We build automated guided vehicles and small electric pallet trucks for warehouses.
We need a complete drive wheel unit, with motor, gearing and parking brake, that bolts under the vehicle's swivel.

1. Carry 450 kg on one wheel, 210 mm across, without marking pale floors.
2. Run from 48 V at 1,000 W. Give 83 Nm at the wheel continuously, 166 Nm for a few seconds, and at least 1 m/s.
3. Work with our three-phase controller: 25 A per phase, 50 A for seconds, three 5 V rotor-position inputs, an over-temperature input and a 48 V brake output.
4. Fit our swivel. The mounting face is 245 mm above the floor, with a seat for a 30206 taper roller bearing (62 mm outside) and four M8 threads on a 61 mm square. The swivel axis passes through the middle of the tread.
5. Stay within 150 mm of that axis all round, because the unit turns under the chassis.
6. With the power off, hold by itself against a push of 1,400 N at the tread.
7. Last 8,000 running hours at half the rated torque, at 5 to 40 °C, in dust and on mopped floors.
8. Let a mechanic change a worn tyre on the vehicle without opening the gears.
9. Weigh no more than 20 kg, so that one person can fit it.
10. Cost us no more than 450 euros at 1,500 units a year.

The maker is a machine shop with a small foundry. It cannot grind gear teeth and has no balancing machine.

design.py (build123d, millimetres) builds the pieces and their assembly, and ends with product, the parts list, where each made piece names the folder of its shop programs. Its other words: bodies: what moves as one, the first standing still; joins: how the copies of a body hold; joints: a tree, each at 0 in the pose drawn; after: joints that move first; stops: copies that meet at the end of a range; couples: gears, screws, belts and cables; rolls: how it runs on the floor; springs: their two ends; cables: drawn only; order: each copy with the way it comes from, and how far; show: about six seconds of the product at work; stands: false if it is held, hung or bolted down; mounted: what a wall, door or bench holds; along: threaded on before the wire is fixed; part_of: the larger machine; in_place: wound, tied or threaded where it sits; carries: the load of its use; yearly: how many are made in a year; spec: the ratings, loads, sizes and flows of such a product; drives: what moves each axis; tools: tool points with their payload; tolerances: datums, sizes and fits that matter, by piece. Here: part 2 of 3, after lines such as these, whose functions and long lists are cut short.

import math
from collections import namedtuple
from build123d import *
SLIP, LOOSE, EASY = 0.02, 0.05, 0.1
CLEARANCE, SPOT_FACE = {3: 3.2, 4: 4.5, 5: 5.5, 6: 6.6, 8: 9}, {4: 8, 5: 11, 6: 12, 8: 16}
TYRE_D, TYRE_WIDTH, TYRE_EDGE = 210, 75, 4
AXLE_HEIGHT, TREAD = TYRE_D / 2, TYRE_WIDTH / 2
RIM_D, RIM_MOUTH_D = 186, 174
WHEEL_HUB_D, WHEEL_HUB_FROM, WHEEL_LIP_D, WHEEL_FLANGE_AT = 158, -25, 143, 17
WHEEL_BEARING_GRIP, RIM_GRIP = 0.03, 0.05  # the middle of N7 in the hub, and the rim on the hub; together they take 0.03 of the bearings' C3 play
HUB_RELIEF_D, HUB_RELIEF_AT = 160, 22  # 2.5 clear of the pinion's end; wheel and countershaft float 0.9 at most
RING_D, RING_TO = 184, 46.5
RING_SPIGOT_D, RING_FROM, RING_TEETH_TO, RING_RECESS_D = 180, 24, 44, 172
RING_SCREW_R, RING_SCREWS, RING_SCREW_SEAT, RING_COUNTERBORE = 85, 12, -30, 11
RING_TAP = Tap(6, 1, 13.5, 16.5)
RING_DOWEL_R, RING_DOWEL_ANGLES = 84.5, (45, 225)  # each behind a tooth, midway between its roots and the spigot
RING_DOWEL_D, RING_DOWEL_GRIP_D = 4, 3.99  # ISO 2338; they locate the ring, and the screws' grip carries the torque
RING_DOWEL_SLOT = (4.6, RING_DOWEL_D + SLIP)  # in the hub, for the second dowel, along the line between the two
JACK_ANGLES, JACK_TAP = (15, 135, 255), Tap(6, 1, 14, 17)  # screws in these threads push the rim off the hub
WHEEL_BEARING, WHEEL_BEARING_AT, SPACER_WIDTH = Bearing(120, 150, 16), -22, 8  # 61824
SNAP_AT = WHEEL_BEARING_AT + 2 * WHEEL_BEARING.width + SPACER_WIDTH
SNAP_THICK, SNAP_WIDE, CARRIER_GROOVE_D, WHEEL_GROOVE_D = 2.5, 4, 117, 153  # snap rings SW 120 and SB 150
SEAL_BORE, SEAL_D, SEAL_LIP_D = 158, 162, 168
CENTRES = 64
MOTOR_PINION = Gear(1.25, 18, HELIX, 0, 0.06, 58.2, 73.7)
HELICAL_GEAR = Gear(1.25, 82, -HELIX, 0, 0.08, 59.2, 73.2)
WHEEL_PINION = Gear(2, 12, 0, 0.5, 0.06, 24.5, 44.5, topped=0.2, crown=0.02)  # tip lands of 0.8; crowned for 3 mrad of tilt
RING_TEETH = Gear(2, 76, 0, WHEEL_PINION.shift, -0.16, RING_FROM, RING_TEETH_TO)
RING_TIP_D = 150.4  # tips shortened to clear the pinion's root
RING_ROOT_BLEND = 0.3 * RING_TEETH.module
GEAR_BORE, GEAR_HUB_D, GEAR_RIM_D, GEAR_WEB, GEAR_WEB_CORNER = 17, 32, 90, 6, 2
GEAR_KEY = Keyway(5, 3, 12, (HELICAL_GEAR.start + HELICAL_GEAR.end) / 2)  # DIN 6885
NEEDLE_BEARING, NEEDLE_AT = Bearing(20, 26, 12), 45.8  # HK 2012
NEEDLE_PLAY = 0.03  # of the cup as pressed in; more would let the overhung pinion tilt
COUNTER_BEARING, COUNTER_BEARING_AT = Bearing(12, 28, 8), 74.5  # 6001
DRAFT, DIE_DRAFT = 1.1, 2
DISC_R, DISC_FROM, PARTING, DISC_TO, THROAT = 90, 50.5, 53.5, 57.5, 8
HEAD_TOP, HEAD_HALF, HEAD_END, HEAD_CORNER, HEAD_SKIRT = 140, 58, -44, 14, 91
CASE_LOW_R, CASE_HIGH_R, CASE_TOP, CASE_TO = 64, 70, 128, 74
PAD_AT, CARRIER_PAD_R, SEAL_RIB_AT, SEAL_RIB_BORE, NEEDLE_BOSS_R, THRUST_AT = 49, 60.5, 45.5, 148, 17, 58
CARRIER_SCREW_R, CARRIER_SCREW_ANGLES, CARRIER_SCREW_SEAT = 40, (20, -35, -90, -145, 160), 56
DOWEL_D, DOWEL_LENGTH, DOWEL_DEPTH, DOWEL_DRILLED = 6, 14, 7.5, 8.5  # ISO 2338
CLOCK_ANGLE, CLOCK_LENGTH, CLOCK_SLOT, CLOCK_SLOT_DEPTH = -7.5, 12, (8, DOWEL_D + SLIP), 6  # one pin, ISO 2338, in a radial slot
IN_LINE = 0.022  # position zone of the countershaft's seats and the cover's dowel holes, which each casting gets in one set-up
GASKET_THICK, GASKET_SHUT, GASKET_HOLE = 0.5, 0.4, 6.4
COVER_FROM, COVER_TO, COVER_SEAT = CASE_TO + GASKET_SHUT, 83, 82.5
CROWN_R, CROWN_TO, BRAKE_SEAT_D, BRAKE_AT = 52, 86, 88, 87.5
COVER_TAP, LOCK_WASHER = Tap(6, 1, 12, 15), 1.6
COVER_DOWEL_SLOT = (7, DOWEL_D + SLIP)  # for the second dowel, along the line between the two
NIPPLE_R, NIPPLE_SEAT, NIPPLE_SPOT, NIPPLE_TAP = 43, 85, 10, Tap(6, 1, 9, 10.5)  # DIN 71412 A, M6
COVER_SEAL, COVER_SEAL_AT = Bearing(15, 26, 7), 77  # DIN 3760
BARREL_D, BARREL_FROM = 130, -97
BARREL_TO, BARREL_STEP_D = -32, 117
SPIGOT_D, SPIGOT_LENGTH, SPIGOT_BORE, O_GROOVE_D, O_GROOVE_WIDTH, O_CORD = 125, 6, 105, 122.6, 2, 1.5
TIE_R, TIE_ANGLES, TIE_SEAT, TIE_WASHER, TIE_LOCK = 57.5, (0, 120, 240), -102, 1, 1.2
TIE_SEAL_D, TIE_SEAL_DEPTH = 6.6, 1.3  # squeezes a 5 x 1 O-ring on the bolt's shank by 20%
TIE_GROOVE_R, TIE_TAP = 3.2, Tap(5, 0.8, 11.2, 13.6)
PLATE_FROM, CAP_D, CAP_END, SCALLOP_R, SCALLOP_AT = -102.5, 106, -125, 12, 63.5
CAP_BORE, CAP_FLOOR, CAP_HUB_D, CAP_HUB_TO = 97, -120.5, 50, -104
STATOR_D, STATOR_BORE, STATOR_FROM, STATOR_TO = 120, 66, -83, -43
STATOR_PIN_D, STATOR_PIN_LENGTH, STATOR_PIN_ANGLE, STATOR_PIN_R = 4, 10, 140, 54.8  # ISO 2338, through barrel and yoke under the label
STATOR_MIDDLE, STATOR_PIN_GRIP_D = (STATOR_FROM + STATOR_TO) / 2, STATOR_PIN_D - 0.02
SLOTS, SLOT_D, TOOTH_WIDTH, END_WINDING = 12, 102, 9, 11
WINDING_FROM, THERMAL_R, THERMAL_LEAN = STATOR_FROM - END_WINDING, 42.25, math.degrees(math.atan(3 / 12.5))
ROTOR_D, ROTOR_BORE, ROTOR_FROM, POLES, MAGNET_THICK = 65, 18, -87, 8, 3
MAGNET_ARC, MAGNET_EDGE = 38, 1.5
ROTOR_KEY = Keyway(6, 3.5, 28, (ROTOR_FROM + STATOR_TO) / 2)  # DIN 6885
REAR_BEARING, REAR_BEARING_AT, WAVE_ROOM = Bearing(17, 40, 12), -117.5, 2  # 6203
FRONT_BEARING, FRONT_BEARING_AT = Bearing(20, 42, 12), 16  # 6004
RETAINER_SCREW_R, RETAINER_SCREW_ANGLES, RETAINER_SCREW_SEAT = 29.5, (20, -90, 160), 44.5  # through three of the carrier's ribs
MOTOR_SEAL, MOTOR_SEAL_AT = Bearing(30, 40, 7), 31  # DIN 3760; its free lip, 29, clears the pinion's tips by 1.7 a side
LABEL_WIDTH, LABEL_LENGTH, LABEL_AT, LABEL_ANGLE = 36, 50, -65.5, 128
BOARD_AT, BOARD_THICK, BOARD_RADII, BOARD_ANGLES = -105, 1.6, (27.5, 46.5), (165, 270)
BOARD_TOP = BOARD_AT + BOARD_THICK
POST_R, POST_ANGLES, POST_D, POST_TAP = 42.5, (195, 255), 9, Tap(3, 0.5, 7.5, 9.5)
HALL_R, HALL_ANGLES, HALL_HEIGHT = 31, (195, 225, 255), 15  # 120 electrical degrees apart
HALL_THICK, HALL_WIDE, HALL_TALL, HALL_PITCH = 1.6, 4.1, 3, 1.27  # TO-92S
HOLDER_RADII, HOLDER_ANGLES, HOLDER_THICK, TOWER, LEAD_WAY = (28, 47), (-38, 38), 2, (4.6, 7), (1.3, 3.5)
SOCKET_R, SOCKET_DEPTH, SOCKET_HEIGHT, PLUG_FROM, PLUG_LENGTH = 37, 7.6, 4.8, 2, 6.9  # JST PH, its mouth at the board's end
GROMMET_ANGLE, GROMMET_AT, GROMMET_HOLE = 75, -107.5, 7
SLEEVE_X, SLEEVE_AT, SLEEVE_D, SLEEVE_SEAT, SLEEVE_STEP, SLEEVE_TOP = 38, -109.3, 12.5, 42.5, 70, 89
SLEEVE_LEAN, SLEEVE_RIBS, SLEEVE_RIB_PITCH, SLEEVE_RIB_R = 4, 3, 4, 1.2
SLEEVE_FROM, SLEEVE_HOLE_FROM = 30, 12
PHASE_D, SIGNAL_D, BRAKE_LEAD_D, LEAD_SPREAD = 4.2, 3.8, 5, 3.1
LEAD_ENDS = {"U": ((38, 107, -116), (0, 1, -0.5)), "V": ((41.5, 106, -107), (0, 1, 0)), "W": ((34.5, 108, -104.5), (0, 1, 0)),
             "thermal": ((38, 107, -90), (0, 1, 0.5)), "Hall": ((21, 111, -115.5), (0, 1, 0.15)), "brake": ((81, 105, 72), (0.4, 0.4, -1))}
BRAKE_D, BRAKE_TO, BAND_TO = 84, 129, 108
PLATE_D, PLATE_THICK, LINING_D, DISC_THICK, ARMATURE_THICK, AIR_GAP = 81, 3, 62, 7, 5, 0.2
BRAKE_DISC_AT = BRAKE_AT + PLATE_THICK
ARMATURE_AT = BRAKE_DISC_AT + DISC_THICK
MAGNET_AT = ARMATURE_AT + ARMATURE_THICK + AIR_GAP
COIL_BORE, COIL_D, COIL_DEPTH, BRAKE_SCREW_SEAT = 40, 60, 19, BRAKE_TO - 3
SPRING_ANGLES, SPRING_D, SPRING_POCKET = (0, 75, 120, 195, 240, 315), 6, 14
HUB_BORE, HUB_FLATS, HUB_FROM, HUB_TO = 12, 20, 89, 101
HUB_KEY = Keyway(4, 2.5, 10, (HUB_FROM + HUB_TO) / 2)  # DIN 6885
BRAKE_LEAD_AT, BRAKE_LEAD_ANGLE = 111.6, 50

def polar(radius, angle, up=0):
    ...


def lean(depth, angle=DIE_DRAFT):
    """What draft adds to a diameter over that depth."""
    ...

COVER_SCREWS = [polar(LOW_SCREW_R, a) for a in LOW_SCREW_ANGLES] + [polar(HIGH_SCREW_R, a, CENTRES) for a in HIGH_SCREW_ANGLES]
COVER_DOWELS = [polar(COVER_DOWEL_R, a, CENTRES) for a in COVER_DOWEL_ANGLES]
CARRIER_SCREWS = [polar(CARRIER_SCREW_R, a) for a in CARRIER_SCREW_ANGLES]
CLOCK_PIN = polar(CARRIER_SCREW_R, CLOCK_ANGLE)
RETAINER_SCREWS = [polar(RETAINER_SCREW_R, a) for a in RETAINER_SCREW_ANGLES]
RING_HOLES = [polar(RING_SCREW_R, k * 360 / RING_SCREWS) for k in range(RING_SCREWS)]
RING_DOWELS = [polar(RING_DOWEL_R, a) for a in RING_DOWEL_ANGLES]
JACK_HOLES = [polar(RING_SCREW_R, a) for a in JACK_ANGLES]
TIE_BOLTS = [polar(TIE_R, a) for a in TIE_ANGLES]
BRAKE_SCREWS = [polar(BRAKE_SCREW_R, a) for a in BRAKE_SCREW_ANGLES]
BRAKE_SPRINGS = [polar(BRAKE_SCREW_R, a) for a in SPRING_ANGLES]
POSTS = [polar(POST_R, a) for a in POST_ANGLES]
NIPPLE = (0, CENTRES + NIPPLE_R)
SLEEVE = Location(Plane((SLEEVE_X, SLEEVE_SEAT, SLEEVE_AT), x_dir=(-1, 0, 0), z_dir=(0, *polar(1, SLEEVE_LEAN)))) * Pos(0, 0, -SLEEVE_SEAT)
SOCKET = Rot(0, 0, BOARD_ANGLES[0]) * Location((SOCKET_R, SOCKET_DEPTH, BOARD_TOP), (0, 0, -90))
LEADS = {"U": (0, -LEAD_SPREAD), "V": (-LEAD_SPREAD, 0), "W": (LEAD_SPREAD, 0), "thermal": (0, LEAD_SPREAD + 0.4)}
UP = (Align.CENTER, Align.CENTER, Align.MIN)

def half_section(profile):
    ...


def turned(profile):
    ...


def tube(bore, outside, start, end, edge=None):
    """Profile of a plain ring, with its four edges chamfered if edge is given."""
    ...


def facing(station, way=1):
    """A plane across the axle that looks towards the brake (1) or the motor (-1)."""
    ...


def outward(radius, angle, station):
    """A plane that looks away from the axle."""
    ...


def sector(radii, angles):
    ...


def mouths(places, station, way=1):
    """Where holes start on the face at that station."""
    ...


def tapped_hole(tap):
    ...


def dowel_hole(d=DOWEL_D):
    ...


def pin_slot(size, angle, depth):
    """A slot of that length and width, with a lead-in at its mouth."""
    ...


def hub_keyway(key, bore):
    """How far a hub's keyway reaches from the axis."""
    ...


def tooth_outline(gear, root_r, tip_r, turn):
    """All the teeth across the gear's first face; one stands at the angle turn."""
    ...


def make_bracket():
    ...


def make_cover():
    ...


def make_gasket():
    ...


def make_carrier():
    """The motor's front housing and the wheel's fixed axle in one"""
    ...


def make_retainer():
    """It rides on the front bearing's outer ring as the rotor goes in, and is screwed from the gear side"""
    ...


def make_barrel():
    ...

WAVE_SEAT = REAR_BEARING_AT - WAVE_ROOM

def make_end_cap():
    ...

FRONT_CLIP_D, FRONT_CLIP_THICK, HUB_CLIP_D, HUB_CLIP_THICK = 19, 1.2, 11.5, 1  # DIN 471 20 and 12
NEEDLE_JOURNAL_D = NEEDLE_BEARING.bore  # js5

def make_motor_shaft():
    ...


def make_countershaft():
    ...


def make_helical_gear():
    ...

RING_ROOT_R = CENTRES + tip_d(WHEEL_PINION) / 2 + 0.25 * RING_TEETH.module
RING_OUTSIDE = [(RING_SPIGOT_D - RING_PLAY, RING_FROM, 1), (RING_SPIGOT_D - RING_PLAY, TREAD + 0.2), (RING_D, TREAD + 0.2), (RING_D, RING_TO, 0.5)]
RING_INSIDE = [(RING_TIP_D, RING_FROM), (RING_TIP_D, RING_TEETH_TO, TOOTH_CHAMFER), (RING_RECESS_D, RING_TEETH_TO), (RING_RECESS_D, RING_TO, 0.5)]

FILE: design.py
def make_ring_gear():
    with BuildPart() as ring:
        revolve(half_section(RING_OUTSIDE + RING_INSIDE[::-1]), Axis.Z)
        with BuildSketch(facing(RING_FROM)) as gaps:
            add(tooth_outline(RING_TEETH._replace(start=0), RING_TIP_D / 2, RING_ROOT_R, 0))
            fillet([v for v in gaps.vertices() if math.hypot(v.X, v.Y) > RING_ROOT_R - 0.01], RING_ROOT_BLEND)
        extrude(amount=RING_TEETH_TO - RING_FROM, mode=Mode.SUBTRACT)
        with mouths(RING_HOLES, RING_FROM, -1):
            add(tapped_hole(RING_TAP), mode=Mode.SUBTRACT)
        with mouths(RING_DOWELS, RING_FROM, -1):
            add(dowel_hole(RING_DOWEL_GRIP_D), mode=Mode.SUBTRACT)
    return ring.part


ROTOR_SLEEVE = tube(17.1, 23, REAR_BEARING_AT + REAR_BEARING.width, ROTOR_FROM, 0.3)


def make_rotor_sleeve():
    """Between rotor and rear bearing"""
    return turned(ROTOR_SLEEVE)


# ---------------------------------------------------------------- wheel

RIM_OUTSIDE = [(RIM_D, -TREAD), (RIM_D, TREAD)]
RIM_INSIDE = [(RIM_MOUTH_D, -TREAD, 1), (RIM_MOUTH_D, RING_SCREW_SEAT), (WHEEL_HUB_D, RING_SCREW_SEAT, 0.5), (WHEEL_HUB_D, WHEEL_FLANGE_AT, 1),
              (RING_SPIGOT_D, WHEEL_FLANGE_AT), (RING_SPIGOT_D, TREAD, 0.5)]
WHEEL_SEAT_D, RIM_SEAT_D = WHEEL_BEARING.outside - WHEEL_BEARING_GRIP, WHEEL_HUB_D + RIM_GRIP
WHEEL_HUB_OUTSIDE = [(RIM_SEAT_D, WHEEL_HUB_FROM, 1), (RIM_SEAT_D, WHEEL_FLANGE_AT), (RING_SPIGOT_D - EASY, WHEEL_FLANGE_AT, 0.5), (RING_SPIGOT_D - EASY, RING_FROM, 0.3)]
WHEEL_HUB_INSIDE = [(WHEEL_LIP_D, WHEEL_HUB_FROM, 0.5), (WHEEL_LIP_D, WHEEL_BEARING_AT), (WHEEL_SEAT_D, WHEEL_BEARING_AT), (WHEEL_SEAT_D, SNAP_AT), (WHEEL_GROOVE_D, SNAP_AT),
                    (WHEEL_GROOVE_D, SNAP_AT + SNAP_THICK + 0.1), (WHEEL_SEAT_D, SNAP_AT + SNAP_THICK + 0.1), (WHEEL_SEAT_D, HUB_RELIEF_AT, 0.5),
                    (HUB_RELIEF_D, HUB_RELIEF_AT), (HUB_RELIEF_D, RING_FROM, 0.3)]
JACK_WAY = WHEEL_FLANGE_AT - RING_SCREW_SEAT - JACK_TAP.depth + 2
OUTER_SPACER_BORE, INNER_SPACER_D, COLLAR_WIDTH = 143, 127, 3
OUTER_SPACER = tube(OUTER_SPACER_BORE, WHEEL_BEARING.outside - 0.2, 0, SPACER_WIDTH, 0.4)
COLLAR_D, COLLAR_FROM, COLLAR_TO = OUTER_SPACER_BORE - 1, (SPACER_WIDTH - COLLAR_WIDTH) / 2, (SPACER_WIDTH + COLLAR_WIDTH) / 2
INNER_SPACER_OUTSIDE = [(INNER_SPACER_D, 0, 0.4), (INNER_SPACER_D, COLLAR_FROM), (COLLAR_D, COLLAR_FROM, 0.4), (COLLAR_D, COLLAR_TO, 0.4), (INNER_SPACER_D, COLLAR_TO),
                        (INNER_SPACER_D, SPACER_WIDTH, 0.4)]
INNER_SPACER_INSIDE = [(WHEEL_BEARING.bore + EASY, station, 0.7) for station in (0, SPACER_WIDTH)]


def make_wheel_hub():
    """It keeps bearings and ring gear in place while the tyre is changed"""
    with BuildPart() as hub:
        revolve(half_section(WHEEL_HUB_OUTSIDE + WHEEL_HUB_INSIDE[::-1]), Axis.Z)
        with mouths(RING_HOLES, RING_FROM):
            Hole(CLEARANCE[6] / 2)
        with mouths(RING_DOWELS[:1], RING_FROM):
            CounterSinkHole(RING_DOWEL_D / 2, RING_DOWEL_D / 2 + 0.5, counter_sink_angle=90)
        with mouths(RING_DOWELS[1:], RING_FROM):
            add(pin_slot(RING_DOWEL_SLOT, RING_DOWEL_ANGLES[1], RING_FROM - WHEEL_FLANGE_AT), mode=Mode.SUBTRACT)
    return hub.part


def make_rim():
    """Tight on the hub. With its twelve screws out, it is jacked off over the motor"""
    with BuildPart() as rim:
        revolve(half_section(RIM_OUTSIDE + RIM_INSIDE[::-1]), Axis.Z)
        with mouths(RING_HOLES + JACK_HOLES, -TREAD, -1):
            Hole(RING_COUNTERBORE / 2, TREAD + RING_SCREW_SEAT)
        with mouths(RING_HOLES, -TREAD, -1):
            Hole(CLEARANCE[6] / 2)
        with mouths(JACK_HOLES, -TREAD, -1):
            Hole(JACK_TAP.d / 2)
        with mouths(JACK_HOLES, WHEEL_FLANGE_AT):
            Hole(CLEARANCE[6] / 2, JACK_WAY)
    return rim.part


def make_tyre():
    with BuildPart() as tyre:
        revolve(half_section(tube(RIM_D, TYRE_D, -TREAD, TREAD)), Axis.Z)
        fillet(tyre.edges().filter_by(GeomType.CIRCLE).group_by(SortBy.RADIUS)[-1], TYRE_EDGE)
    return tyre.part


def make_outer_spacer():
    """Between the wheel bearings' outer rings"""
    return turned(OUTER_SPACER)


def make_inner_spacer():
    """Between the wheel bearings' inner rings. Its collar keeps it within 0.6 of the axis until the carrier's nose finds it"""
    return turned(INNER_SPACER_OUTSIDE + INNER_SPACER_INSIDE[::-1])


# ---------------------------------------------------------------- Hall board

def make_hall_board():
    with BuildPart() as board:
        extrude(sector(BOARD_RADII, BOARD_ANGLES), amount=BOARD_THICK, dir=(0, 0, 1))
        with Locations(*POSTS):
            Hole(CLEARANCE[3] / 2)
    return board.part


HALL_SEAT = HALL_HEIGHT - HALL_TALL
HOLDER_TURN = HALL_ANGLES[1]
HALL_PLACES = [Rot(0, 0, a - HOLDER_TURN) * Pos(HALL_R, 0, 0) for a in HALL_ANGLES]


def lead_way():
    """Under a sensor's seat, for its three leads."""
    with BuildPart() as way:
        for station, draft in ((0, lean(HALL_SEAT, DRAFT)), (HALL_SEAT, 0)):
            with BuildSketch(facing(station)):
                Rectangle(*(size + draft for size in LEAD_WAY))
        loft()
    return way.part


def make_hall_holder():
    """Its three towers set the sensors' height and angle; the board's two screws hold it"""
    with BuildPart() as tower:
        for station, draft in ((HOLDER_THICK, 0), (HALL_HEIGHT, lean(HALL_HEIGHT - HOLDER_THICK, DRAFT))):
            with BuildSketch(facing(station)):
                RectangleRounded(*(size - draft for size in TOWER), 1 - draft / 2)
        loft()
    with BuildPart() as holder:
        extrude(sector(HOLDER_RADII, HOLDER_ANGLES), amount=HOLDER_THICK, dir=(0, 0, 1))
        with Locations(*HALL_PLACES):
            add(tower.part)
            add(lead_way(), mode=Mode.SUBTRACT)
        with BuildSketch(facing(HALL_SEAT)):
            with Locations(*HALL_PLACES):
                Rectangle(HALL_THICK + EASY, HALL_WIDE + EASY)
        extrude(amount=HALL_TALL, mode=Mode.SUBTRACT)
        with Locations(*(polar(POST_R, a - HOLDER_TURN) for a in POST_ANGLES)):
            Hole(CLEARANCE[3] / 2)
    return holder.part


# ---------------------------------------------------------------- bought: stator and rotor

def make_stator_core():
    with BuildPart() as core:
        with BuildSketch(facing(STATOR_FROM)):
            Circle(STATOR_D / 2)
            Circle(SLOT_D / 2, mode=Mode.SUBTRACT)
            Circle(STATOR_BORE / 2 + 2.5)
            with PolarLocations((SLOT_D + STATOR_BORE) / 4, SLOTS):
                Rectangle((SLOT_D - STATOR_BORE) / 2 + 2, TOOTH_WIDTH)
            Circle(STATOR_BORE / 2, mode=Mode.SUBTRACT)
            with PolarLocations(STATOR_BORE / 2, SLOTS, 180 / SLOTS):
                Rectangle(8, 2.5, mode=Mode.SUBTRACT)
            with PolarLocations(TIE_R + 2, len(TIE_ANGLES)):
                SlotCenterToCenter(4, 2 * TIE_GROOVE_R, mode=Mode.SUBTRACT)
        extrude(amount=STATOR_TO - STATOR_FROM)
        revolve(half_section([(STATOR_D - 1, STATOR_TO), (STATOR_D + 1, STATOR_TO), (STATOR_D + 1, STATOR_TO - 1)]), Axis.Z, mode=Mode.SUBTRACT)
        with Locations(outward(STATOR_D / 2, STATOR_PIN_ANGLE, STATOR_MIDDLE)):  # opened through the barrel's hole once the core is in
            Hole(STATOR_PIN_GRIP_D / 2, STATOR_D / 2 - STATOR_PIN_R + 0.8)
    return core.part


def make_stator_coil():
    stack = STATOR_TO - STATOR_FROM
    with BuildPart() as coil:
        for radius, width, ends in ((STATOR_BORE / 2 + 3, 18.4, END_WINDING - 3), (SLOT_D / 2 - 2.5, 25, END_WINDING)):
            with BuildSketch(Plane.YZ.offset(radius)):
                RectangleRounded(width, stack + 2 * ends, 7)
        loft()
        Box(STATOR_D, TOOTH_WIDTH, stack, mode=Mode.SUBTRACT)
    return coil.part


def make_rotor_core():
    with BuildPart() as core:
        with BuildSketch(facing(ROTOR_FROM)):
            Circle(ROTOR_D / 2 - MAGNET_THICK)
            Circle(ROTOR_BORE / 2, mode=Mode.SUBTRACT)
            Rectangle(hub_keyway(ROTOR_KEY, ROTOR_BORE), ROTOR_KEY.width, align=(Align.MIN, Align.CENTER), mode=Mode.SUBTRACT)
            with PolarLocations(18.5, POLES, 180 / POLES):
                Circle(4.5, mode=Mode.SUBTRACT)
        extrude(amount=STATOR_TO - ROTOR_FROM)
        with mouths([(0, 0)], STATOR_TO):
            CounterSinkHole(ROTOR_BORE / 2 - 1, ROTOR_BORE / 2 + 0.3, 2, 90)
    return core.part


def make_rotor_magnet():
    """Its outer face is eccentric: it thins towards its edges, so that they don't cog at the stator's slots."""
    seat_r = ROTOR_D / 2 - MAGNET_THICK
    edge_r = seat_r + MAGNET_EDGE
    with BuildPart() as magnet:
        with BuildSketch(facing(ROTOR_FROM)):
            with BuildLine():
                CenterArc((0, 0), seat_r, 0, MAGNET_ARC)
                ThreePointArc(polar(edge_r, 0), polar(ROTOR_D / 2, MAGNET_ARC / 2), polar(edge_r, MAGNET_ARC))
                for angle in (0, MAGNET_ARC):
                    Line(polar(seat_r, angle), polar(edge_r, angle))
            make_face()
        extrude(amount=STATOR_TO - ROTOR_FROM, dir=(0, 0, 1))
    return magnet.part


def make_thermal_switch():
    """Bonded to the end of a coil; it opens at 130 C."""
    with BuildPart() as switch:
        Box(5, 11, 3, align=UP)
        fillet(switch.edges().filter_by(Axis.Y), 1)
    return switch.part


def make_hall_sensor():
    """TO-92S, with its three leads down to their solder on the board."""
    with BuildPart() as sensor:
        with GridLocations(0, HALL_PITCH, 1, 3):
            Box(0.4, 0.4, HALL_SEAT, align=UP)
            Cone(0.55, 0.3, 0.6, align=UP)
        with Locations((0, 0, HALL_SEAT)):
            Box(HALL_THICK, HALL_WIDE, HALL_TALL, align=UP)
    return sensor.part


ON_BOARD = (Align.MIN, Align.CENTER, Align.MIN)


def make_hall_socket():
    """JST S5B-PH-K, its mouth towards +x."""
    with BuildPart() as socket:
        Box(SOCKET_DEPTH, 11.9, SOCKET_HEIGHT, align=ON_BOARD)
        with Locations((PLUG_FROM, 0, 0.6)):
            Box(PLUG_LENGTH, 10.7, 3.6, align=ON_BOARD, mode=Mode.SUBTRACT)
            Box(PLUG_LENGTH, 6, 4.2, align=ON_BOARD, mode=Mode.SUBTRACT)
    return socket.part


def make_hall_plug():
    """JST PHR-5, with its key."""
    with BuildPart() as plug:
        with Locations((PLUG_FROM, 0, 0.6)):
            Box(PLUG_LENGTH, 10.76, 3.6, align=ON_BOARD)
            Box(PLUG_LENGTH, 5.8, 4.2, align=ON_BOARD)
    return plug.part


# ---------------------------------------------------------------- bought: spring brake

def make_brake_magnet():
    with BuildPart() as magnet:
        revolve(half_section([(26, MAGNET_AT), (COIL_BORE, MAGNET_AT), (COIL_BORE, MAGNET_AT + COIL_DEPTH), (COIL_D, MAGNET_AT + COIL_DEPTH), (COIL_D, MAGNET_AT),
                              (BRAKE_D, MAGNET_AT, 0.5), (BRAKE_D, BRAKE_TO, 1), (26, BRAKE_TO, 0.5)]), Axis.Z)
        with mouths(BRAKE_SCREWS, BRAKE_TO):
            CounterBoreHole(CLEARANCE[4] / 2, SPOT_FACE[4] / 2, BRAKE_TO - BRAKE_SCREW_SEAT)
        with Locations(*((x, y, MAGNET_AT) for x, y in BRAKE_SPRINGS)):
            Cylinder(SPRING_D / 2 + 0.25, SPRING_POCKET, align=UP, mode=Mode.SUBTRACT)
        with Locations(outward(COIL_D / 2 - 1, BRAKE_LEAD_ANGLE, BRAKE_LEAD_AT)):
            Cylinder(BRAKE_LEAD_D / 2 + 0.05, BRAKE_D / 4, align=UP, mode=Mode.SUBTRACT)  # the lead is potted in
    return magnet.part


def make_brake_coil():
    return turned(tube(COIL_BORE, COIL_D, MAGNET_AT + 0.5, MAGNET_AT + COIL_DEPTH))


def make_brake_plate(thick, hole):
    """Counter plate and armature"""
    with BuildPart() as plate:
        revolve(half_section(tube(32, PLATE_D, 0, thick, 0.3)), Axis.Z)
        with Locations(*BRAKE_SCREWS):
            Hole(hole / 2)
    return plate.part

def make_brake_disc():
    """Lined on both faces"""
    with BuildPart() as disc:
        revolve(half_section([(0, 1), (42, 1), (42, 0), (LINING_D, 0), (LINING_D, DISC_THICK), (42, DISC_THICK), (42, DISC_THICK - 1), (0, DISC_THICK - 1)]), Axis.Z)
        with BuildSketch():
            RegularPolygon(HUB_FLATS / 2 + 0.05, 6, major_radius=False)
        extrude(amount=DISC_THICK, mode=Mode.SUBTRACT)
    return disc.part


def make_brake_hub():
    with BuildPart() as hub:
        with BuildSketch(facing(HUB_FROM)):
            RegularPolygon(HUB_FLATS / 2, 6, major_radius=False)
            Circle(HUB_BORE / 2, mode=Mode.SUBTRACT)
            Rectangle(hub_keyway(HUB_KEY, HUB_BORE), HUB_KEY.width, align=(Align.MIN, Align.CENTER), mode=Mode.SUBTRACT)
        extrude(amount=HUB_TO - HUB_FROM)
        with mouths([(0, 0)], HUB_FROM, -1):
            CounterSinkHole(HUB_BORE / 2 - 1, HUB_BORE / 2 + 0.4, 2, 90)
    return hub.part


def make_dust_band():
    """Rubber, as fitted: stretched by 4% over counter plate and magnet body, it draws in between them."""
    with BuildPart() as band:
        with BuildSketch(Plane.XZ):
            with BuildLine():
                low, high, middle = PLATE_D / 2 - 0.1, BRAKE_D / 2 - 0.1, (BRAKE_AT + BAND_TO) / 2 + 0.5
                Polyline((high + 0.6, BRAKE_AT + 1.5), (high + 0.6, BRAKE_AT + 0.2), (low, BRAKE_AT + 0.2), (low, BRAKE_DISC_AT), (low + 0.4, BRAKE_DISC_AT + 1),
                         (low + 0.4, middle), (high, MAGNET_AT), (high, BAND_TO), (high + 0.8, BAND_TO))
                ThreePointArc((high + 0.6, BRAKE_AT + 1.5), (high - 0.2, BRAKE_AT + 5.5), (high + 0.8, middle))
                Spline((high + 0.8, middle), (high + 0.9, middle + 3), (high + 2, BAND_TO - 2), (high + 0.8, BAND_TO))
            make_face()
        revolve(axis=Axis.Z)
    return band.part


def make_dust_cap():
    return turned([(0, 1), (62, 1, 0.6), (62, 0), (26.6, 0), (26.6, -5, 0.7), (22, -5), (22, -1), (0, -1)])


# ---------------------------------------------------------------- bought: standard parts

def make_cap_screw(d, length):
    """ISO 4762"""
    head, socket = {3: (5.5, 2.5), 4: (7, 3), 5: (8.5, 4), 6: (10, 5), 8: (13, 6)}[d]
    with BuildPart() as screw:
        revolve(half_section([(0, -length), (d, -length, min(0.12 * d, 0.6)), (d, 0), (head, 0), (head, d, min(0.1 * d, 0.5)), (0, d)]), Axis.Z)
        with BuildSketch(facing(d)):
            RegularPolygon(socket / 2, 6, major_radius=False)
        extrude(amount=-0.55 * d, mode=Mode.SUBTRACT)
    return screw.part


def make_dowel(d, length):
    """ISO 2338"""
    return turned([(0, 0), (d, 0, 0.1 * d), (d, length, 0.1 * d), (0, length)])


def make_open_ring(bore, outside, thick, gap):
    """A spring washer or snap ring as fitted."""
    with BuildPart() as ring:
        revolve(half_section(tube(bore, outside, 0, thick)), Axis.Z)
        Box(gap, outside, 3 * thick, align=(Align.CENTER, Align.MAX, Align.CENTER), mode=Mode.SUBTRACT)
    return ring.part


def make_circlip(groove_d, thick, beam, lug):
    """DIN 471, as fitted: it tapers towards its two eyes."""
    eye_r = (groove_d + lug - 0.2) / 2
    eyes = [polar(eye_r, side * math.degrees(0.8 * lug / eye_r) - 90) for side in (-1, 1)]
    with BuildPart() as clip:
        with BuildSketch():
            with Locations((0, 0.28 * beam)):
                Circle(groove_d / 2 + 0.72 * beam)
            Circle(groove_d / 2, mode=Mode.SUBTRACT)
            Rectangle(2 * eyes[1][0], groove_d, align=(Align.CENTER, Align.MAX), mode=Mode.SUBTRACT)
            with Locations(*eyes):
                Circle(lug / 2 - 0.15)
                Circle(lug / 4 - 0.1, mode=Mode.SUBTRACT)
        extrude(amount=thick)
    return clip.part


def make_bearing_rings(bearing, edge=0.3):
    split_d = round(bearing.bore + 0.32 * (bearing.outside - bearing.bore), 1)
    return (turned([(bearing.bore, 0, edge), (split_d, 0), (split_d, bearing.width), (bearing.bore, bearing.width, edge)]),
            turned([(split_d + 0.2, 0), (bearing.outside, 0, edge), (bearing.outside, bearing.width, edge), (split_d + 0.2, bearing.width)]))


def make_lip_seal(seal):
    """DIN 3760 A, open towards +z."""
    bore, outside, width = seal
    return turned([(bore + 1.5, 0), (outside + 0.25, 0, 0.4), (outside + 0.25, width, 0.4), (outside - 3, width), (outside - 3, 1.8), (bore + 3.5, 1.8),
                   (bore + 3.5, width - 1), (bore + 1, width - 1), (bore - 0.2, width - 2.2), (bore + 1.5, 2.5)])


def make_wheel_seal_case():
    """Pressed on the bracket's rib."""
    return turned([(SEAL_BORE, DISC_FROM, 0.4), (SEAL_D, DISC_FROM), (SEAL_D, RING_TO), (SEAL_BORE, RING_TO)])


def make_wheel_seal_lip():
    """Bonded to the case, and drawn as fitted: the floor of the ring gear's recess bends it back by 1"""
    return turned([(SEAL_BORE + 0.4, RING_TO), (SEAL_D, RING_TO), (SEAL_D + 0.6, RING_TO - 0.6), (SEAL_LIP_D, RING_TEETH_TO + 0.5), (SEAL_LIP_D - 0.8, RING_TEETH_TO - 0.3),
                   (SEAL_BORE + 0.4, RING_TO - 0.8)])


def make_key(key):
    """DIN 6885 A, lying on z = 0."""
    with BuildPart() as body:
        with BuildSketch():
            SlotOverall(key.length, key.width)
        extrude(amount=key.width)
    return body.part


def make_o_ring(bore, cord):
    with BuildPart() as ring:
        Torus((bore + cord) / 2, cord / 2)
    return ring.part


def make_wave_washer():
    """Three waves, 0.4 thick, as fitted."""
    rise = WAVE_ROOM - 0.4 + 0.04
    with BuildPart() as washer:
        for lobe in range(3):
            for angle in range(120 * lobe, 120 * lobe + 121, 15):
                height = 0.18 + rise * (1 - math.cos(math.radians(3 * angle))) / 2
                with BuildSketch(Plane((*polar(18.1, angle), height), x_dir=(*polar(1, angle), 0), z_dir=(*polar(1, angle - 90), 0))):
                    Rectangle(3.2, 0.4)
            loft()
    return washer.part


def make_nipple():
    """DIN 71412 A, M6 x 1"""
    with BuildPart() as nipple:
        revolve(half_section([(2, -5.5), (6, -5.5, 0.6), (6, 0), (6, 3.5), (4.8, 4), (4.8, 6), (6.5, 7), (6.5, 8.3), (4.5, 10.7), (2, 10.7)]), Axis.Z)
        with BuildSketch():
            RegularPolygon(3.5, 6, major_radius=False)
            Circle(1, mode=Mode.SUBTRACT)
        extrude(amount=3.5)
    return nipple.part


def make_lead_sleeve():
    """It grips the four leads, and its bead hooks behind the cap's wall; the thermal switch's lead leaves at its step."""
    with BuildPart() as bead:
        with Locations((0, 0, SLEEVE_FROM)):
            Cylinder(SLEEVE_D / 2 + 1, SLEEVE_SEAT - SLEEVE_FROM, align=UP)
        with Locations(SLEEVE.inverse()):
            add(turned(tube(0, CAP_BORE - 1.4, CAP_END, BARREL_FROM)), mode=Mode.INTERSECT)
    with BuildPart() as sleeve:
        revolve(half_section([(0, SLEEVE_FROM), (SLEEVE_D + 0.4, SLEEVE_FROM), (SLEEVE_D + 0.4, SLEEVE_SEAT + 0.6), (SLEEVE_D + 1, SLEEVE_SEAT + 0.6), (SLEEVE_D + 1, SLEEVE_SEAT + 3),
                              (SLEEVE_D, SLEEVE_SEAT + 5), (SLEEVE_D - 0.3, SLEEVE_STEP, 0.5), (0, SLEEVE_STEP)]), Axis.Z)
        add(bead.part)
        with Locations(*((0, 0, SLEEVE_STEP - 1.5 - k * SLEEVE_RIB_PITCH) for k in range(SLEEVE_RIBS))):
            Torus(SLEEVE_D / 2 - 0.9, SLEEVE_RIB_R)
        with BuildSketch(facing(SLEEVE_STEP - 1)):
            Polygon(*(LEADS[phase] for phase in "UWV"), align=None)
            offset(amount=PHASE_D / 2 + 0.7)
        extrude(amount=SLEEVE_TOP - SLEEVE_STEP + 1)
        with Locations(*((*LEADS[phase], SLEEVE_TOP) for phase in "UVW")):
            Hole(PHASE_D / 2 - 0.1)
        with Locations((*LEADS["thermal"], SLEEVE_TOP)):
            Hole(SIGNAL_D / 2 - 0.1)
    return sleeve.part


def make_grommet(bore, hole, wall):
    return turned([(bore, -wall - 1), (hole + 2, -wall - 1, 0.5), (hole + 2, -wall), (hole + 0.3, -wall), (hole + 0.3, 0), (hole + 2, 0), (hole + 2, 1.2, 0.6), (bore, 1.2)])


def make_label():
    with BuildPart() as label:
        revolve(half_section(tube(BARREL_D, BARREL_D + 0.4, -LABEL_WIDTH, LABEL_WIDTH)), Axis.Z)
        with BuildSketch(Plane.XZ):
            RectangleRounded(BARREL_D * math.sin(LABEL_LENGTH / BARREL_D), LABEL_WIDTH, 2)
        extrude(amount=-BARREL_D, mode=Mode.INTERSECT)
    return label.part


# ---------------------------------------------------------------- assembly

AXLE = Location(Plane((0, 0, AXLE_HEIGHT), x_dir=(0, 1, 0), z_dir=(1, 0, 0)))
COUNTER = AXLE * Pos(0, CENTRES, 0)


def at(station, place=(0, 0), way=1, turn=0):
    """A place on or beside the axle, looking towards the brake (1) or the motor (-1)."""
    return AXLE * Location((*place, station), (0, 0 if way > 0 else 180, turn))


def keyed(axis, key, shaft_d):
    return axis * Location(Plane((shaft_d / 2 - key.depth, 0, key.middle), x_dir=(0, 0, 1), z_dir=(1, 0, 0)))


def radial(radius, angle, station):
    return AXLE * Location(outward(radius, angle, station))


if __name__ == "__main__":
    wheel_inner, wheel_outer = make_bearing_rings(WHEEL_BEARING, 0.8)
    front_inner, front_outer = make_bearing_rings(FRONT_BEARING)
    rear_inner, rear_outer = make_bearing_rings(REAR_BEARING)
    counter_inner, counter_outer = make_bearing_rings(COUNTER_BEARING)
    wheel_bearings = (WHEEL_BEARING_AT, SNAP_AT - WHEEL_BEARING.width)
    coil, magnet, o_ring = make_stator_coil(), make_rotor_magnet(), make_o_ring(122, O_CORD)
    dowel, ring_dowel = make_dowel(DOWEL_D, DOWEL_LENGTH), make_dowel(RING_DOWEL_D, DOWEL_LENGTH)
    sensor, retainer_screw = make_hall_sensor(), make_cap_screw(4, 35)
    tie_bolt, cover_screw, ring_screw = make_cap_screw(5, 75), make_cap_screw(6, 20), make_cap_screw(6, 65)
    carrier_screw, brake_screw, board_screw = make_cap_screw(8, 25), make_cap_screw(4, 45), make_cap_screw(3, 10)
    tie_lock, cover_washer = make_open_ring(5.1, 9.2, TIE_LOCK, 0.5), make_open_ring(6.1, 9.9, LOCK_WASHER, 0.5)
    tie_seal, tie_washer = make_o_ring(5, 1), turned(tube(5.3, 10, 0, TIE_WASHER))
    brake_sleeve = turned(tube(4.3, 6.5, BRAKE_DISC_AT, MAGNET_AT))
    brake_spring = turned(tube(SPRING_D - 2, SPRING_D, 0, SPRING_POCKET + AIR_GAP))
    assembly = Compound(children=[
        AXLE * make_bracket(),  # Bracket-1
        AXLE * make_cover(),  # Gear cover-1
        at(CASE_TO - (GASKET_THICK - GASKET_SHUT) / 2) * make_gasket(),  # Gasket-1
        *[at(COVER_SEAT, p, turn=-90) * cover_washer for p in COVER_SCREWS],  # Cover washer
        *[at(COVER_SEAT + LOCK_WASHER, p) * cover_screw for p in COVER_SCREWS],  # Cover screw
        *[at(CASE_TO - DOWEL_DEPTH + 0.5, p) * dowel for p in COVER_DOWELS],  # Dowel
        *[at(WHEEL_FLANGE_AT + 0.3, p) * ring_dowel for p in RING_DOWELS],  # Ring dowel
        at(PAD_AT + DOWEL_DEPTH - 0.5, CLOCK_PIN, -1) * make_dowel(DOWEL_D, CLOCK_LENGTH),  # Clocking pin-1
        at(NIPPLE_SEAT, NIPPLE) * make_nipple(),  # Grease nipple-1
        at(COVER_SEAL_AT + COVER_SEAL.width, way=-1) * make_lip_seal(COVER_SEAL),  # Cover seal-1
        AXLE * make_carrier(),  # Carrier-1
        *[at(CARRIER_SCREW_SEAT, p) * carrier_screw for p in CARRIER_SCREWS],  # Carrier screw
        at(MOTOR_SEAL_AT) * make_lip_seal(MOTOR_SEAL),  # Motor seal-1
        AXLE * make_barrel(),  # Motor barrel-1
        at(LABEL_AT, turn=LABEL_ANGLE - 90) * make_label(),  # Label-1
        AXLE * make_end_cap(),  # End cap-1
        *[at(z) * o_ring for z in (BARREL_FROM + SPIGOT_LENGTH / 2, BARREL_TO - SPIGOT_LENGTH / 2)],  # O-ring
        *[at(TIE_SEAT + TIE_SEAL_DEPTH / 2, p) * tie_seal for p in TIE_BOLTS],  # Tie seal
        *[at(TIE_SEAT, p, -1) * tie_washer for p in TIE_BOLTS],  # Tie washer
        *[at(TIE_SEAT - TIE_WASHER, p, -1) * tie_lock for p in TIE_BOLTS],  # Tie spring washer
        *[at(TIE_SEAT - TIE_WASHER - TIE_LOCK, p, -1) * tie_bolt for p in TIE_BOLTS],  # Tie bolt
        AXLE * make_stator_core(),  # Stator core-1
        radial(STATOR_PIN_R, STATOR_PIN_ANGLE, STATOR_MIDDLE) * make_dowel(STATOR_PIN_D, STATOR_PIN_LENGTH),  # Stator pin-1
        *[at(STATOR_MIDDLE, turn=k * 360 / SLOTS) * coil for k in range(SLOTS)],  # Stator coil
        at(WINDING_FROM + 1.5, (THERMAL_R, 0), -1) * Rot(0, THERMAL_LEAN, 0) * make_thermal_switch(),  # Thermal switch-1
        at(BOARD_AT) * make_hall_board(),  # Hall board-1
        at(BOARD_TOP, turn=HOLDER_TURN) * make_hall_holder(),  # Hall holder-1
        *[at(BOARD_TOP, turn=HOLDER_TURN) * place * sensor for place in HALL_PLACES],  # Hall sensor
        *[at(BOARD_TOP + HOLDER_THICK, p) * board_screw for p in POSTS],  # Board screw
        AXLE * SOCKET * make_hall_socket(),  # Hall socket-1
        AXLE * SOCKET * make_hall_plug(),  # Hall plug-1
        radial(CAP_D / 2 - 0.2, GROMMET_ANGLE, GROMMET_AT) * make_grommet(SIGNAL_D - 0.4, GROMMET_HOLE, 4.8),  # Grommet-1
        AXLE * SLEEVE * make_lead_sleeve(),  # Lead sleeve-1
        AXLE * make_motor_shaft(),  # Motor shaft-1
        AXLE * make_rotor_core(),  # Rotor core-1
        *[at(0, turn=k * 360 / POLES) * magnet for k in range(POLES)],  # Rotor magnet
        keyed(AXLE, ROTOR_KEY, ROTOR_BORE) * make_key(ROTOR_KEY),  # Rotor key-1
        AXLE * make_rotor_sleeve(),  # Rotor sleeve-1
        at(REAR_BEARING_AT) * rear_inner,  # Rear bearing inner-1
        at(REAR_BEARING_AT) * rear_outer,  # Rear bearing outer-1
        at(WAVE_SEAT) * make_wave_washer(),  # Wave washer-1
        at(FRONT_BEARING_AT) * front_inner,  # Front bearing inner-1
        at(FRONT_BEARING_AT) * front_outer,  # Front bearing outer-1
        at(FRONT_BEARING_AT, way=-1) * make_circlip(FRONT_CLIP_D, FRONT_CLIP_THICK, 2.6, 4),  # Shaft circlip-1
        AXLE * make_retainer(),  # Bearing retainer-1
        *[at(RETAINER_SCREW_SEAT, p) * retainer_screw for p in RETAINER_SCREWS],  # Retainer screw
        COUNTER * make_countershaft(),  # Countershaft-1
        COUNTER * make_helical_gear(),  # Helical gear-1
        keyed(COUNTER, GEAR_KEY, GEAR_BORE) * make_key(GEAR_KEY),  # Gear key-1
        at(NEEDLE_AT, (0, CENTRES)) * turned(tube(NEEDLE_JOURNAL_D + NEEDLE_PLAY, NEEDLE_BEARING.outside, 0, NEEDLE_BEARING.width, 0.5)),  # Needle bearing-1
        at(THRUST_AT, (0, CENTRES)) * turned(tube(NEEDLE_BEARING.bore + 0.1, 35, 0, 1)),  # Thrust washer-1
        at(COUNTER_BEARING_AT, (0, CENTRES)) * counter_inner,  # Counter bearing inner-1
        at(COUNTER_BEARING_AT, (0, CENTRES)) * counter_outer,  # Counter bearing outer-1
        AXLE * make_wheel_hub(),  # Wheel hub-1
        AXLE * make_rim(),  # Rim-1
        AXLE * make_tyre(),  # Tyre-1
        AXLE * make_ring_gear(),  # Ring gear-1
        *[at(RING_SCREW_SEAT, p, -1) * ring_screw for p in RING_HOLES],  # Ring screw
        *[at(z) * wheel_inner for z in wheel_bearings],  # Wheel bearing inner
        *[at(z) * wheel_outer for z in wheel_bearings],  # Wheel bearing outer
        at(WHEEL_BEARING_AT + WHEEL_BEARING.width) * make_outer_spacer(),  # Outer spacer-1
        at(WHEEL_BEARING_AT + WHEEL_BEARING.width) * make_inner_spacer(),  # Inner spacer-1
        at(SNAP_AT) * make_open_ring(CARRIER_GROOVE_D, CARRIER_GROOVE_D + 2 * SNAP_WIDE, SNAP_THICK, 8),  # Carrier snap ring-1
        at(SNAP_AT) * make_open_ring(WHEEL_GROOVE_D - 2 * SNAP_WIDE, WHEEL_GROOVE_D, SNAP_THICK, 20),  # Wheel snap ring-1
        AXLE * make_wheel_seal_case(),  # Wheel seal case-1
        AXLE * make_wheel_seal_lip(),  # Wheel seal lip-1
        keyed(AXLE, HUB_KEY, HUB_BORE) * make_key(HUB_KEY),  # Hub key-1
        AXLE * make_brake_hub(),  # Brake hub-1
        at(HUB_TO) * make_circlip(HUB_CLIP_D, HUB_CLIP_THICK, 1.8, 3.3),  # Hub circlip-1
        at(BRAKE_AT) * make_brake_plate(PLATE_THICK, CLEARANCE[4]),  # Brake plate-1
        at(BRAKE_DISC_AT) * make_brake_disc(),  # Brake disc-1
        at(ARMATURE_AT) * make_brake_plate(ARMATURE_THICK, 6.7),  # Brake armature-1
        *[at(0, p) * brake_sleeve for p in BRAKE_SCREWS],  # Brake sleeve
        *[at(MAGNET_AT - AIR_GAP, p) * brake_spring for p in BRAKE_SPRINGS],  # Brake spring
        AXLE * make_brake_coil(),  # Brake coil-1
        AXLE * make_brake_magnet(),  # Brake magnet-1
        *[at(BRAKE_SCREW_SEAT, p) * brake_screw for p in BRAKE_SCREWS],  # Brake screw
        AXLE * make_dust_band(),  # Dust band-1
        at(BRAKE_TO) * make_dust_cap(),  # Dust cap-1
    ])


def copies(piece, count):
    return [f"{piece}-{k + 1}" for k in range(count)]


def made(folder, material, finish):
    return {"folder": folder, "material": material, "finish": finish}


def bought(name, material, finish, grams, **more):
    return {"bought": name, "material": material, "finish": finish, "grams": grams, **more}


def spot(station, x=0, y=0):
    """A place beside the axle, in the product's frame."""
    return [station, x, AXLE_HEIGHT + y]


def lead(d, finish, *points):
    return {"d": d, "finish": finish, "through": [["frame", place, way] for place, way in points]}


def in_sleeve(name, height):
    place = AXLE * SLEEVE * Pos(*LEADS[name], height)
    return list(place.position), list(place.z_axis.direction)


def lead_end(name):
    (x, y, station), (across, up, along) = LEAD_ENDS[name]
    return spot(station, x, y), [along, across, up]


def round_the_hub(station, angle):
    """On the Hall cable's way through the cap, from its plug to the grommet."""
    return spot(station, *polar(SOCKET_R, angle)), [0, *polar(1, angle - 90)]


def phase_lead(phase, finish, coil_angle, rise):
    """From its coil, up through the sleeve, to the free end."""
    start = spot(WINDING_FROM + 1.5, *polar(THERMAL_R, coil_angle))
    return lead(PHASE_D, finish, (start, [-1, 0.2, 0.3]), in_sleeve(phase, rise), in_sleeve(phase, SLEEVE_TOP - 2), lead_end(phase))


def in_line(*holes, **band):
    return [{"at": hole, "position": IN_LINE, **band} for hole in holes]


def put(*pieces, way, travel, **more):
    return {"put": list(pieces), "from": way, "travel": travel, **more}


ALONG, BACK, UPWARD, BEHIND = [1, 0, 0], [-1, 0, 0], [0, 0, 1], [0, 1, 0]
HALL_WAY, PLUG_WAY, BRAKE_WAY = ([0, *polar(1, angle)] for angle in (GROMMET_ANGLE, BOARD_ANGLES[0] - 90, BRAKE_LEAD_ANGLE))
MOTOR = "frameless brushless motor 120 x 40, 12 slots, 8 poles, 48 V 1000 W 3000 rpm"
WHEEL_SEAL = "axial shaft seal, steel-cased, 158x168x6.5"  # a seal maker's special: no stock size fits the gap
BRAKE = "spring-applied brake 6 Nm, 48 V 25 W"
COILS, MAGNETS, SENSORS = copies("Stator coil", SLOTS), copies("Rotor magnet", POLES), copies("Hall sensor", len(HALL_ANGLES))
BRAKE_PARTS = ["Brake magnet-1", "Brake coil-1", "Brake armature-1", "Brake disc-1", "Brake plate-1", *copies("Brake sleeve", 3), *copies("Brake spring", 6)]
CASE_DOWEL_HOLES = [[*place, CASE_TO - DOWEL_DEPTH / 2] for place in COVER_DOWELS]
COVER_DOWEL_HOLE, COVER_SLOT_FLANK = ([x, y + aside, COVER_FROM + DOWEL_DEPTH / 2] for (x, y), aside in zip(COVER_DOWELS, (0, COVER_DOWEL_SLOT[1] / 2)))
NEEDLE_MIDDLE, COUNTER_BEARING_MIDDLE = NEEDLE_AT + NEEDLE_BEARING.width / 2, COUNTER_BEARING_AT + COUNTER_BEARING.width / 2
WHEEL_RATIO, MOTOR_RATIO = RING_TEETH.teeth / WHEEL_PINION.teeth, HELICAL_GEAR.teeth / MOTOR_PINION.teeth

product = {
    "name": "AGV drive wheel 210, 48 V 1000 W",
    "yearly": 1500,
    "pieces": {
        "Bracket": made("bracket", "ductile iron", "#1c1c22 paint"),
        "Gear cover": made("gear_cover", "aluminium A356", "#1c1c22 paint"),
        "Gasket": made("gasket", "rubber NBR", "black rubber"),  # NBR-bonded fibre
        "Carrier": made("carrier", "aluminium A356", "aluminium"),
        "Motor barrel": made("motor_barrel", "aluminium 6063-T6", "#131318 paint"),
        "End cap": made("end_cap", "aluminium A356", "#131318 paint"),
        "Motor shaft": made("motor_shaft", "case-hardening steel 16MnCr5", "steel"),
        "Countershaft": made("countershaft", "case-hardening steel 16MnCr5", "steel"),
        "Helical gear": made("helical_gear", "case-hardening steel 16MnCr5", "steel"),
        "Ring gear": made("ring_gear", "alloy steel 42CrMo4", "blackened steel"),  # tempered; teeth induction-hardened to 54 HRC
        "Rotor sleeve": made("rotor_sleeve", "free-cutting steel 11SMnPb30", "steel"),
        "Bearing retainer": made("bearing_retainer", "aluminium 6061-T6", "aluminium"),
        "Wheel hub": made("wheel_hub", "ductile iron", "blackened steel"),  # it grows with the bearings' rings when warm
        "Rim": made("rim", "aluminium 6061-T6", "aluminium"),
        "Tyre": made("tyre", "rubber", "#f5b120 plastic"),
        "Outer spacer": made("outer_spacer", "aluminium 6061-T6", "aluminium"),
        "Inner spacer": made("inner_spacer", "aluminium 6061-T6", "aluminium"),
        "Hall board": made("hall_board", "FR4", "green plastic"),
        "Hall holder": made("hall_holder", "PBT-GF30", "black plastic"),
        "Hall sensor": bought("Hall latch SS41F, TO-92S, 5 V", "epoxy", "black plastic", 0.1),
        "Stator core": bought(MOTOR, "electrical steel", "steel", 1540),
        "Stator coil": bought("tooth winding of enamelled copper wire, class F", "copper", "copper", 58),  # comes on the motor's stator, linked in star
        "Thermal switch": bought("thermal switch 130 C, 48 V 2 A", "PBT-GF30", "white plastic", 1),
        "Rotor core": bought(MOTOR, "electrical steel", "steel", 650),
        "Rotor magnet": bought("NdFeB arc magnet N38SH 44 x 20 x 3, eccentric, edges 1.5", "NdFeB", "nickel", 17),  # comes on the motor's rotor
        "Brake magnet": bought(BRAKE, "steel", "zinc steel", 760),
        "Brake coil": bought(BRAKE, "copper", "copper", 150),
        "Brake armature": bought(BRAKE, "steel", "zinc steel", 165),
        "Brake plate": bought(BRAKE, "steel", "zinc steel", 100),
        "Brake disc": bought(BRAKE, "phenolic laminate", "brown plastic", 35),
        "Brake sleeve": bought(BRAKE, "steel", "zinc steel", 2),
        "Brake spring": bought(BRAKE, "spring steel", "steel", 1),
        "Brake hub": bought("hexagon hub for the brake, bore 12 with keyway", "steel", "blackened steel", 21),
        "Dust band": bought("dust band 84 for the brake", "rubber NBR", "black rubber", 10),
        "Dust cap": bought("dust cap 26 for the brake", "rubber NBR", "black rubber", 5),
        "Wheel bearing inner": bought("ball bearing 61824-2RS C3 120x150x16", "bearing steel", "steel", 190),
        "Wheel bearing outer": bought("ball bearing 61824-2RS C3 120x150x16", "bearing steel", "steel", 320),
        "Front bearing inner": {"bought": "BEARING 6004"},  # 6004-2Z C3, greased for life: it runs on the dry side of the motor's seal
        "Front bearing outer": {"bought": "BEARING 6004"},
        "Rear bearing inner": {"bought": "BEARING 6203"},  # 6203-2Z C3, greased for life
        "Rear bearing outer": {"bought": "BEARING 6203"},
        "Counter bearing inner": {"bought": "BEARING 6001"},
        "Counter bearing outer": {"bought": "BEARING 6001"},
        "Needle bearing": bought("drawn cup needle bearing HK2012 20x26x12", "bearing steel", "steel", 14),
        "Thrust washer": bought("thrust washer AS2035 20x35x1", "bearing steel", "steel", 5),
        "Wave washer": bought("wave spring washer 33x39.4x0.4, free height 3.5", "spring steel", "steel", 1, flexible=True),
        "Motor seal": bought("shaft seal DIN 3760 A 30x40x7", "rubber NBR", "black rubber", 6),
        "Cover seal": bought("shaft seal DIN 3760 A 15x26x7", "rubber NBR", "black rubber", 4),
        "Wheel seal case": bought(WHEEL_SEAL, "steel", "blackened steel", 31),
        "Wheel seal lip": bought(WHEEL_SEAL, "rubber NBR", "black rubber", 3),
        "O-ring": {"bought": "ORING 122x1.5", "material": "rubber NBR"},
        "Shaft circlip": bought("circlip DIN 471 20x1.2", "spring steel", "blackened steel", 1.3, flexible=True),
        "Hub circlip": bought("circlip DIN 471 12x1", "spring steel", "blackened steel", 0.5, flexible=True),
        "Carrier snap ring": bought("circlip, plain snap ring SW 120", "spring steel", "blackened steel", 29, flexible=True),
        "Wheel snap ring": bought("circlip, plain snap ring SB 150", "spring steel", "blackened steel", 35, flexible=True),
        "Rotor key": bought("parallel key DIN 6885 A 6x6x28", "steel C45", "steel", 7.5),
        "Gear key": bought("parallel key DIN 6885 A 5x5x12", "steel C45", "steel", 2),
        "Hub key": bought("parallel key DIN 6885 A 4x4x10", "steel C45", "steel", 1),
        "Dowel": {"bought": "ISO2338 6x14"},
        "Ring dowel": {"bought": "ISO2338 4x14"},
        "Clocking pin": {"bought": "ISO2338 6x12"},
        "Stator pin": {"bought": "ISO2338 4x10"},
        "Cover screw": {"bought": "ISO4762 M6x20", "finish": "zinc steel"},
        "Cover washer": bought("spring washer DIN 7980 M6", "spring steel", "zinc steel", 0.6),
        "Tie bolt": {"bought": "ISO4762 M5x75", "finish": "stainless steel"},
        "Tie spring washer": bought("spring washer DIN 127 B M5", "spring steel", "stainless steel", 0.4),
        "Tie washer": {"bought": "ISO7089 M5", "finish": "stainless steel"},
        "Tie seal": {"bought": "ORING 5x1", "material": "rubber NBR"},
        "Carrier screw": {"bought": "ISO4762 M8x25", "finish": "blackened steel"},  # with threadlocker
        "Ring screw": {"bought": "ISO4762 M6x65", "finish": "zinc steel"},  # 10.9, with threadlocker; at 10 kN each grips with 1500 N, 2.7 times its share of wheel load and brake stop
        "Retainer screw": {"bought": "ISO4762 M4x35", "finish": "blackened steel"},  # with threadlocker
        "Brake screw": {"bought": "ISO4762 M4x45", "finish": "blackened steel"},  # with threadlocker
        "Board screw": {"bought": "ISO4762 M3x10", "finish": "zinc steel"},  # with threadlocker
        "Grease nipple": bought("grease nipple DIN 71412 A M6", "brass", "brass", 3, threads=[{"male": True, "d": 6, "pitch": 1, "from": [0, 0, 0], "to": [0, 0, -5.5]}]),
        "Hall socket": bought("socket JST S5B-PH-K, 5 ways", "PA6", "white plastic", 0.3),
        "Hall plug": bought("keyed plug JST PHR-5, 5 ways", "PA6", "white plastic", 0.2),
        "Grommet": bought("strain relief grommet 3.8 x 7", "rubber NBR", "black rubber", 0.4),
        "Lead sleeve": bought("strain relief sleeve and grommet 12.5 for four leads", "rubber CR", "black rubber", 4),  # a grommet with lined shrink tubing over it
        "Label": bought("self-adhesive rating label 50 x 36", "PET", "#d5daea plastic", 0.4),
    },
    "bodies": {
        "frame": ["Bracket-1"],
        "wheel": ["Wheel hub-1", "Rim-1", "Tyre-1", "Ring gear-1", *copies("Ring dowel", 2), *copies("Ring screw", RING_SCREWS),
                  *copies("Wheel bearing outer", 2), "Outer spacer-1", "Wheel snap ring-1"],
        "countershaft": ["Countershaft-1", "Helical gear-1", "Gear key-1", "Counter bearing inner-1"],
        "rotor": ["Motor shaft-1", "Rotor core-1", *MAGNETS, "Rotor key-1", "Rotor sleeve-1", "Rear bearing inner-1", "Front bearing inner-1", "Shaft circlip-1",
                  "Hub key-1", "Brake hub-1", "Hub circlip-1", "Brake disc-1"],
        "armature": ["Brake armature-1"],
    },

    "joins": [
        ["Tyre-1", "Rim-1", "overmould"],
        *[[ring, "Wheel hub-1", "press"] for ring in copies("Wheel bearing outer", 2)], ["Rim-1", "Wheel hub-1", "press"],
        ["Wheel snap ring-1", "Wheel hub-1", "snap"], ["Carrier snap ring-1", "Carrier-1", "snap"],
        ["Shaft circlip-1", "Motor shaft-1", "snap"], ["Hub circlip-1", "Motor shaft-1", "snap"],
        *[[magnet, "Rotor core-1", "glue"] for magnet in MAGNETS], *[[coil, "Stator core-1", "tie"] for coil in COILS],
        ["Rotor core-1", "Motor shaft-1", "press"], ["Front bearing inner-1", "Motor shaft-1", "press"], ["Rear bearing inner-1", "Motor shaft-1", "press"],
        ["Helical gear-1", "Countershaft-1", "press"], ["Counter bearing inner-1", "Countershaft-1", "press"],
        # The shrink fit centres the stator. Above 86 C it is the pin that holds it, against 107 N at peak torque and along the axle.
        ["Stator core-1", "Motor barrel-1", "press"],  # shrunk in on retaining compound for 180 C
        ["Stator pin-1", "Motor barrel-1", "press"], ["Stator pin-1", "Stator core-1", "press"],
        ["Needle bearing-1", "Bracket-1", "press"],
        *[[pin, "Bracket-1", "press"] for pin in ("Dowel-1", "Dowel-2", "Clocking pin-1")], *[[pin, "Ring gear-1", "press"] for pin in copies("Ring dowel", 2)],
        ["Motor seal-1", "Carrier-1", "press"], ["Cover seal-1", "Gear cover-1", "press"], ["Wheel seal case-1", "Bracket-1", "press"],
        ["Thermal switch-1", "Stator coil-1", "glue"], ["Hall socket-1", "Hall board-1", "solder"],
        *[[sensor, "Hall board-1", "solder"] for sensor in SENSORS], *[[sensor, "Hall holder-1", "glue"] for sensor in SENSORS],
        ["Hall plug-1", "Hall socket-1", "press"],  # the plug's friction lock
        ["Grommet-1", "End cap-1", "press"], ["Lead sleeve-1", "End cap-1", "press"], ["Label-1", "Motor barrel-1", "glue"],
        ["Dust band-1", "Brake magnet-1", "press"], ["Dust cap-1", "Brake magnet-1", "press"],
    ],
    "joints": [
        {"name": "brake", "type": "slide", "on": "frame", "moves": "armature", "at": spot(ARMATURE_AT), "axis": ALONG, "range": [0, AIR_GAP]},
        {"name": "wheel", "type": "hinge", "on": "frame", "moves": "wheel", "at": spot(0), "axis": ALONG, "after": {"brake": AIR_GAP}},
        {"name": "countershaft", "type": "hinge", "on": "frame", "moves": "countershaft", "at": spot(DISC_TO, 0, CENTRES), "axis": ALONG},
        {"name": "rotor", "type": "hinge", "on": "frame", "moves": "rotor", "at": spot(FRONT_BEARING_AT), "axis": ALONG},
    ],
    "stops": [{"joint": "brake", "at": 0, "between": ["Brake armature-1", "Brake disc-1"]},
              {"joint": "brake", "at": AIR_GAP, "between": ["Brake armature-1", "Brake magnet-1"]}],
    "couples": [{"follows": "countershaft", "drive": "wheel", "ratio": WHEEL_RATIO, "between": ["Countershaft-1", "Ring gear-1"]},
                {"follows": "rotor", "drive": "countershaft", "ratio": -MOTOR_RATIO, "between": ["Motor shaft-1", "Helical gear-1"]}],
    "springs": [{"copy": copy, "from": ["armature", spot(MAGNET_AT - AIR_GAP, *p)], "to": ["frame", spot(MAGNET_AT + SPRING_POCKET, *p)]}
                for copy, p in zip(copies("Brake spring", 6), BRAKE_SPRINGS)],
    # 3.18 Nm x 28.9 x 90% = 83 Nm at 104 rpm, twice that for seconds. The brake's 385 N of springs hold 6 Nm, 173 at the wheel.
    "drives": [{"joint": "wheel", "by": ["Stator core-1", "Rotor core-1"], "rated": 83, "peak": 166, "speed": 624, "brake": True}],
    "tools": [{"on": "Bracket-1", "at": spot(0, 0, HEAD_TOP), "payload_kg": 450}],
    # The vehicle's controller and its 40 A fuse are left out. Its rails, and the leads that bring them:
    #   48 V, 25 A (50 A for seconds) from the three-phase bridge: phases U, V, W, 4 mm2 each, to the stator's coils
    #   5 V, 20 mA and ground, with three Hall inputs: one cable of 5 x 0.14 mm2 to the Hall board's socket
    #   48 V, 0.52 A from the brake output: one cable of 2 x 0.5 mm2 to the brake coil
    #   the over-temperature input: one cable of 2 x 0.25 mm2 to the thermal switch in the winding
    # The vehicle's stop button opens the contactor of bridge and brake output, and the springs set the brake.
    # The leads run on to the controller's terminals; here they end about 210 above the floor
    "cables": [
        phase_lead("U", "dark grey rubber", -60, 6),
        phase_lead("V", "black rubber", -12, 16),
        phase_lead("W", "#8c2446 rubber", -35, 8),
        lead(SIGNAL_D, "black rubber", (spot(WINDING_FROM, THERMAL_R, 5.5), [-0.6, -0.1, 1]), in_sleeve("thermal", SLEEVE_FROM), in_sleeve("thermal", SLEEVE_STEP), lead_end("thermal")),
        lead(SIGNAL_D, "black rubber", (list((AXLE * SOCKET * Pos(PLUG_FROM + PLUG_LENGTH, 0, SOCKET_HEIGHT / 2)).position), PLUG_WAY),
             round_the_hub(BOARD_AT + 1, 125), round_the_hub(GROMMET_AT, GROMMET_ANGLE + 15),
             *((spot(GROMMET_AT, *polar(radius, GROMMET_ANGLE)), HALL_WAY) for radius in (CAP_BORE / 2, CAP_D / 2 + 1)),
             (spot(GROMMET_AT - 7.5, 19, 78), [-0.22, 0.1, 1]), lead_end("Hall")),
        lead(BRAKE_LEAD_D, "black rubber", (spot(BRAKE_LEAD_AT, *polar(COIL_D / 2, BRAKE_LEAD_ANGLE)), BRAKE_WAY), (spot(BRAKE_LEAD_AT, *polar(BRAKE_D / 2, BRAKE_LEAD_ANGLE)), BRAKE_WAY),
             (spot(103.5, 41, 49), [-0.5, 0.7, 1]), (spot(91, 66, 85), [-0.4, 0.7, 1]), lead_end("brake")),
    ],
    "order": [
        # The motor is built and run first. Its rotor is pressed together with the shaft's collar on the anvil, and balanced to G6.3 with putty in the core's holes.
        {"put": ["Carrier-1"]},
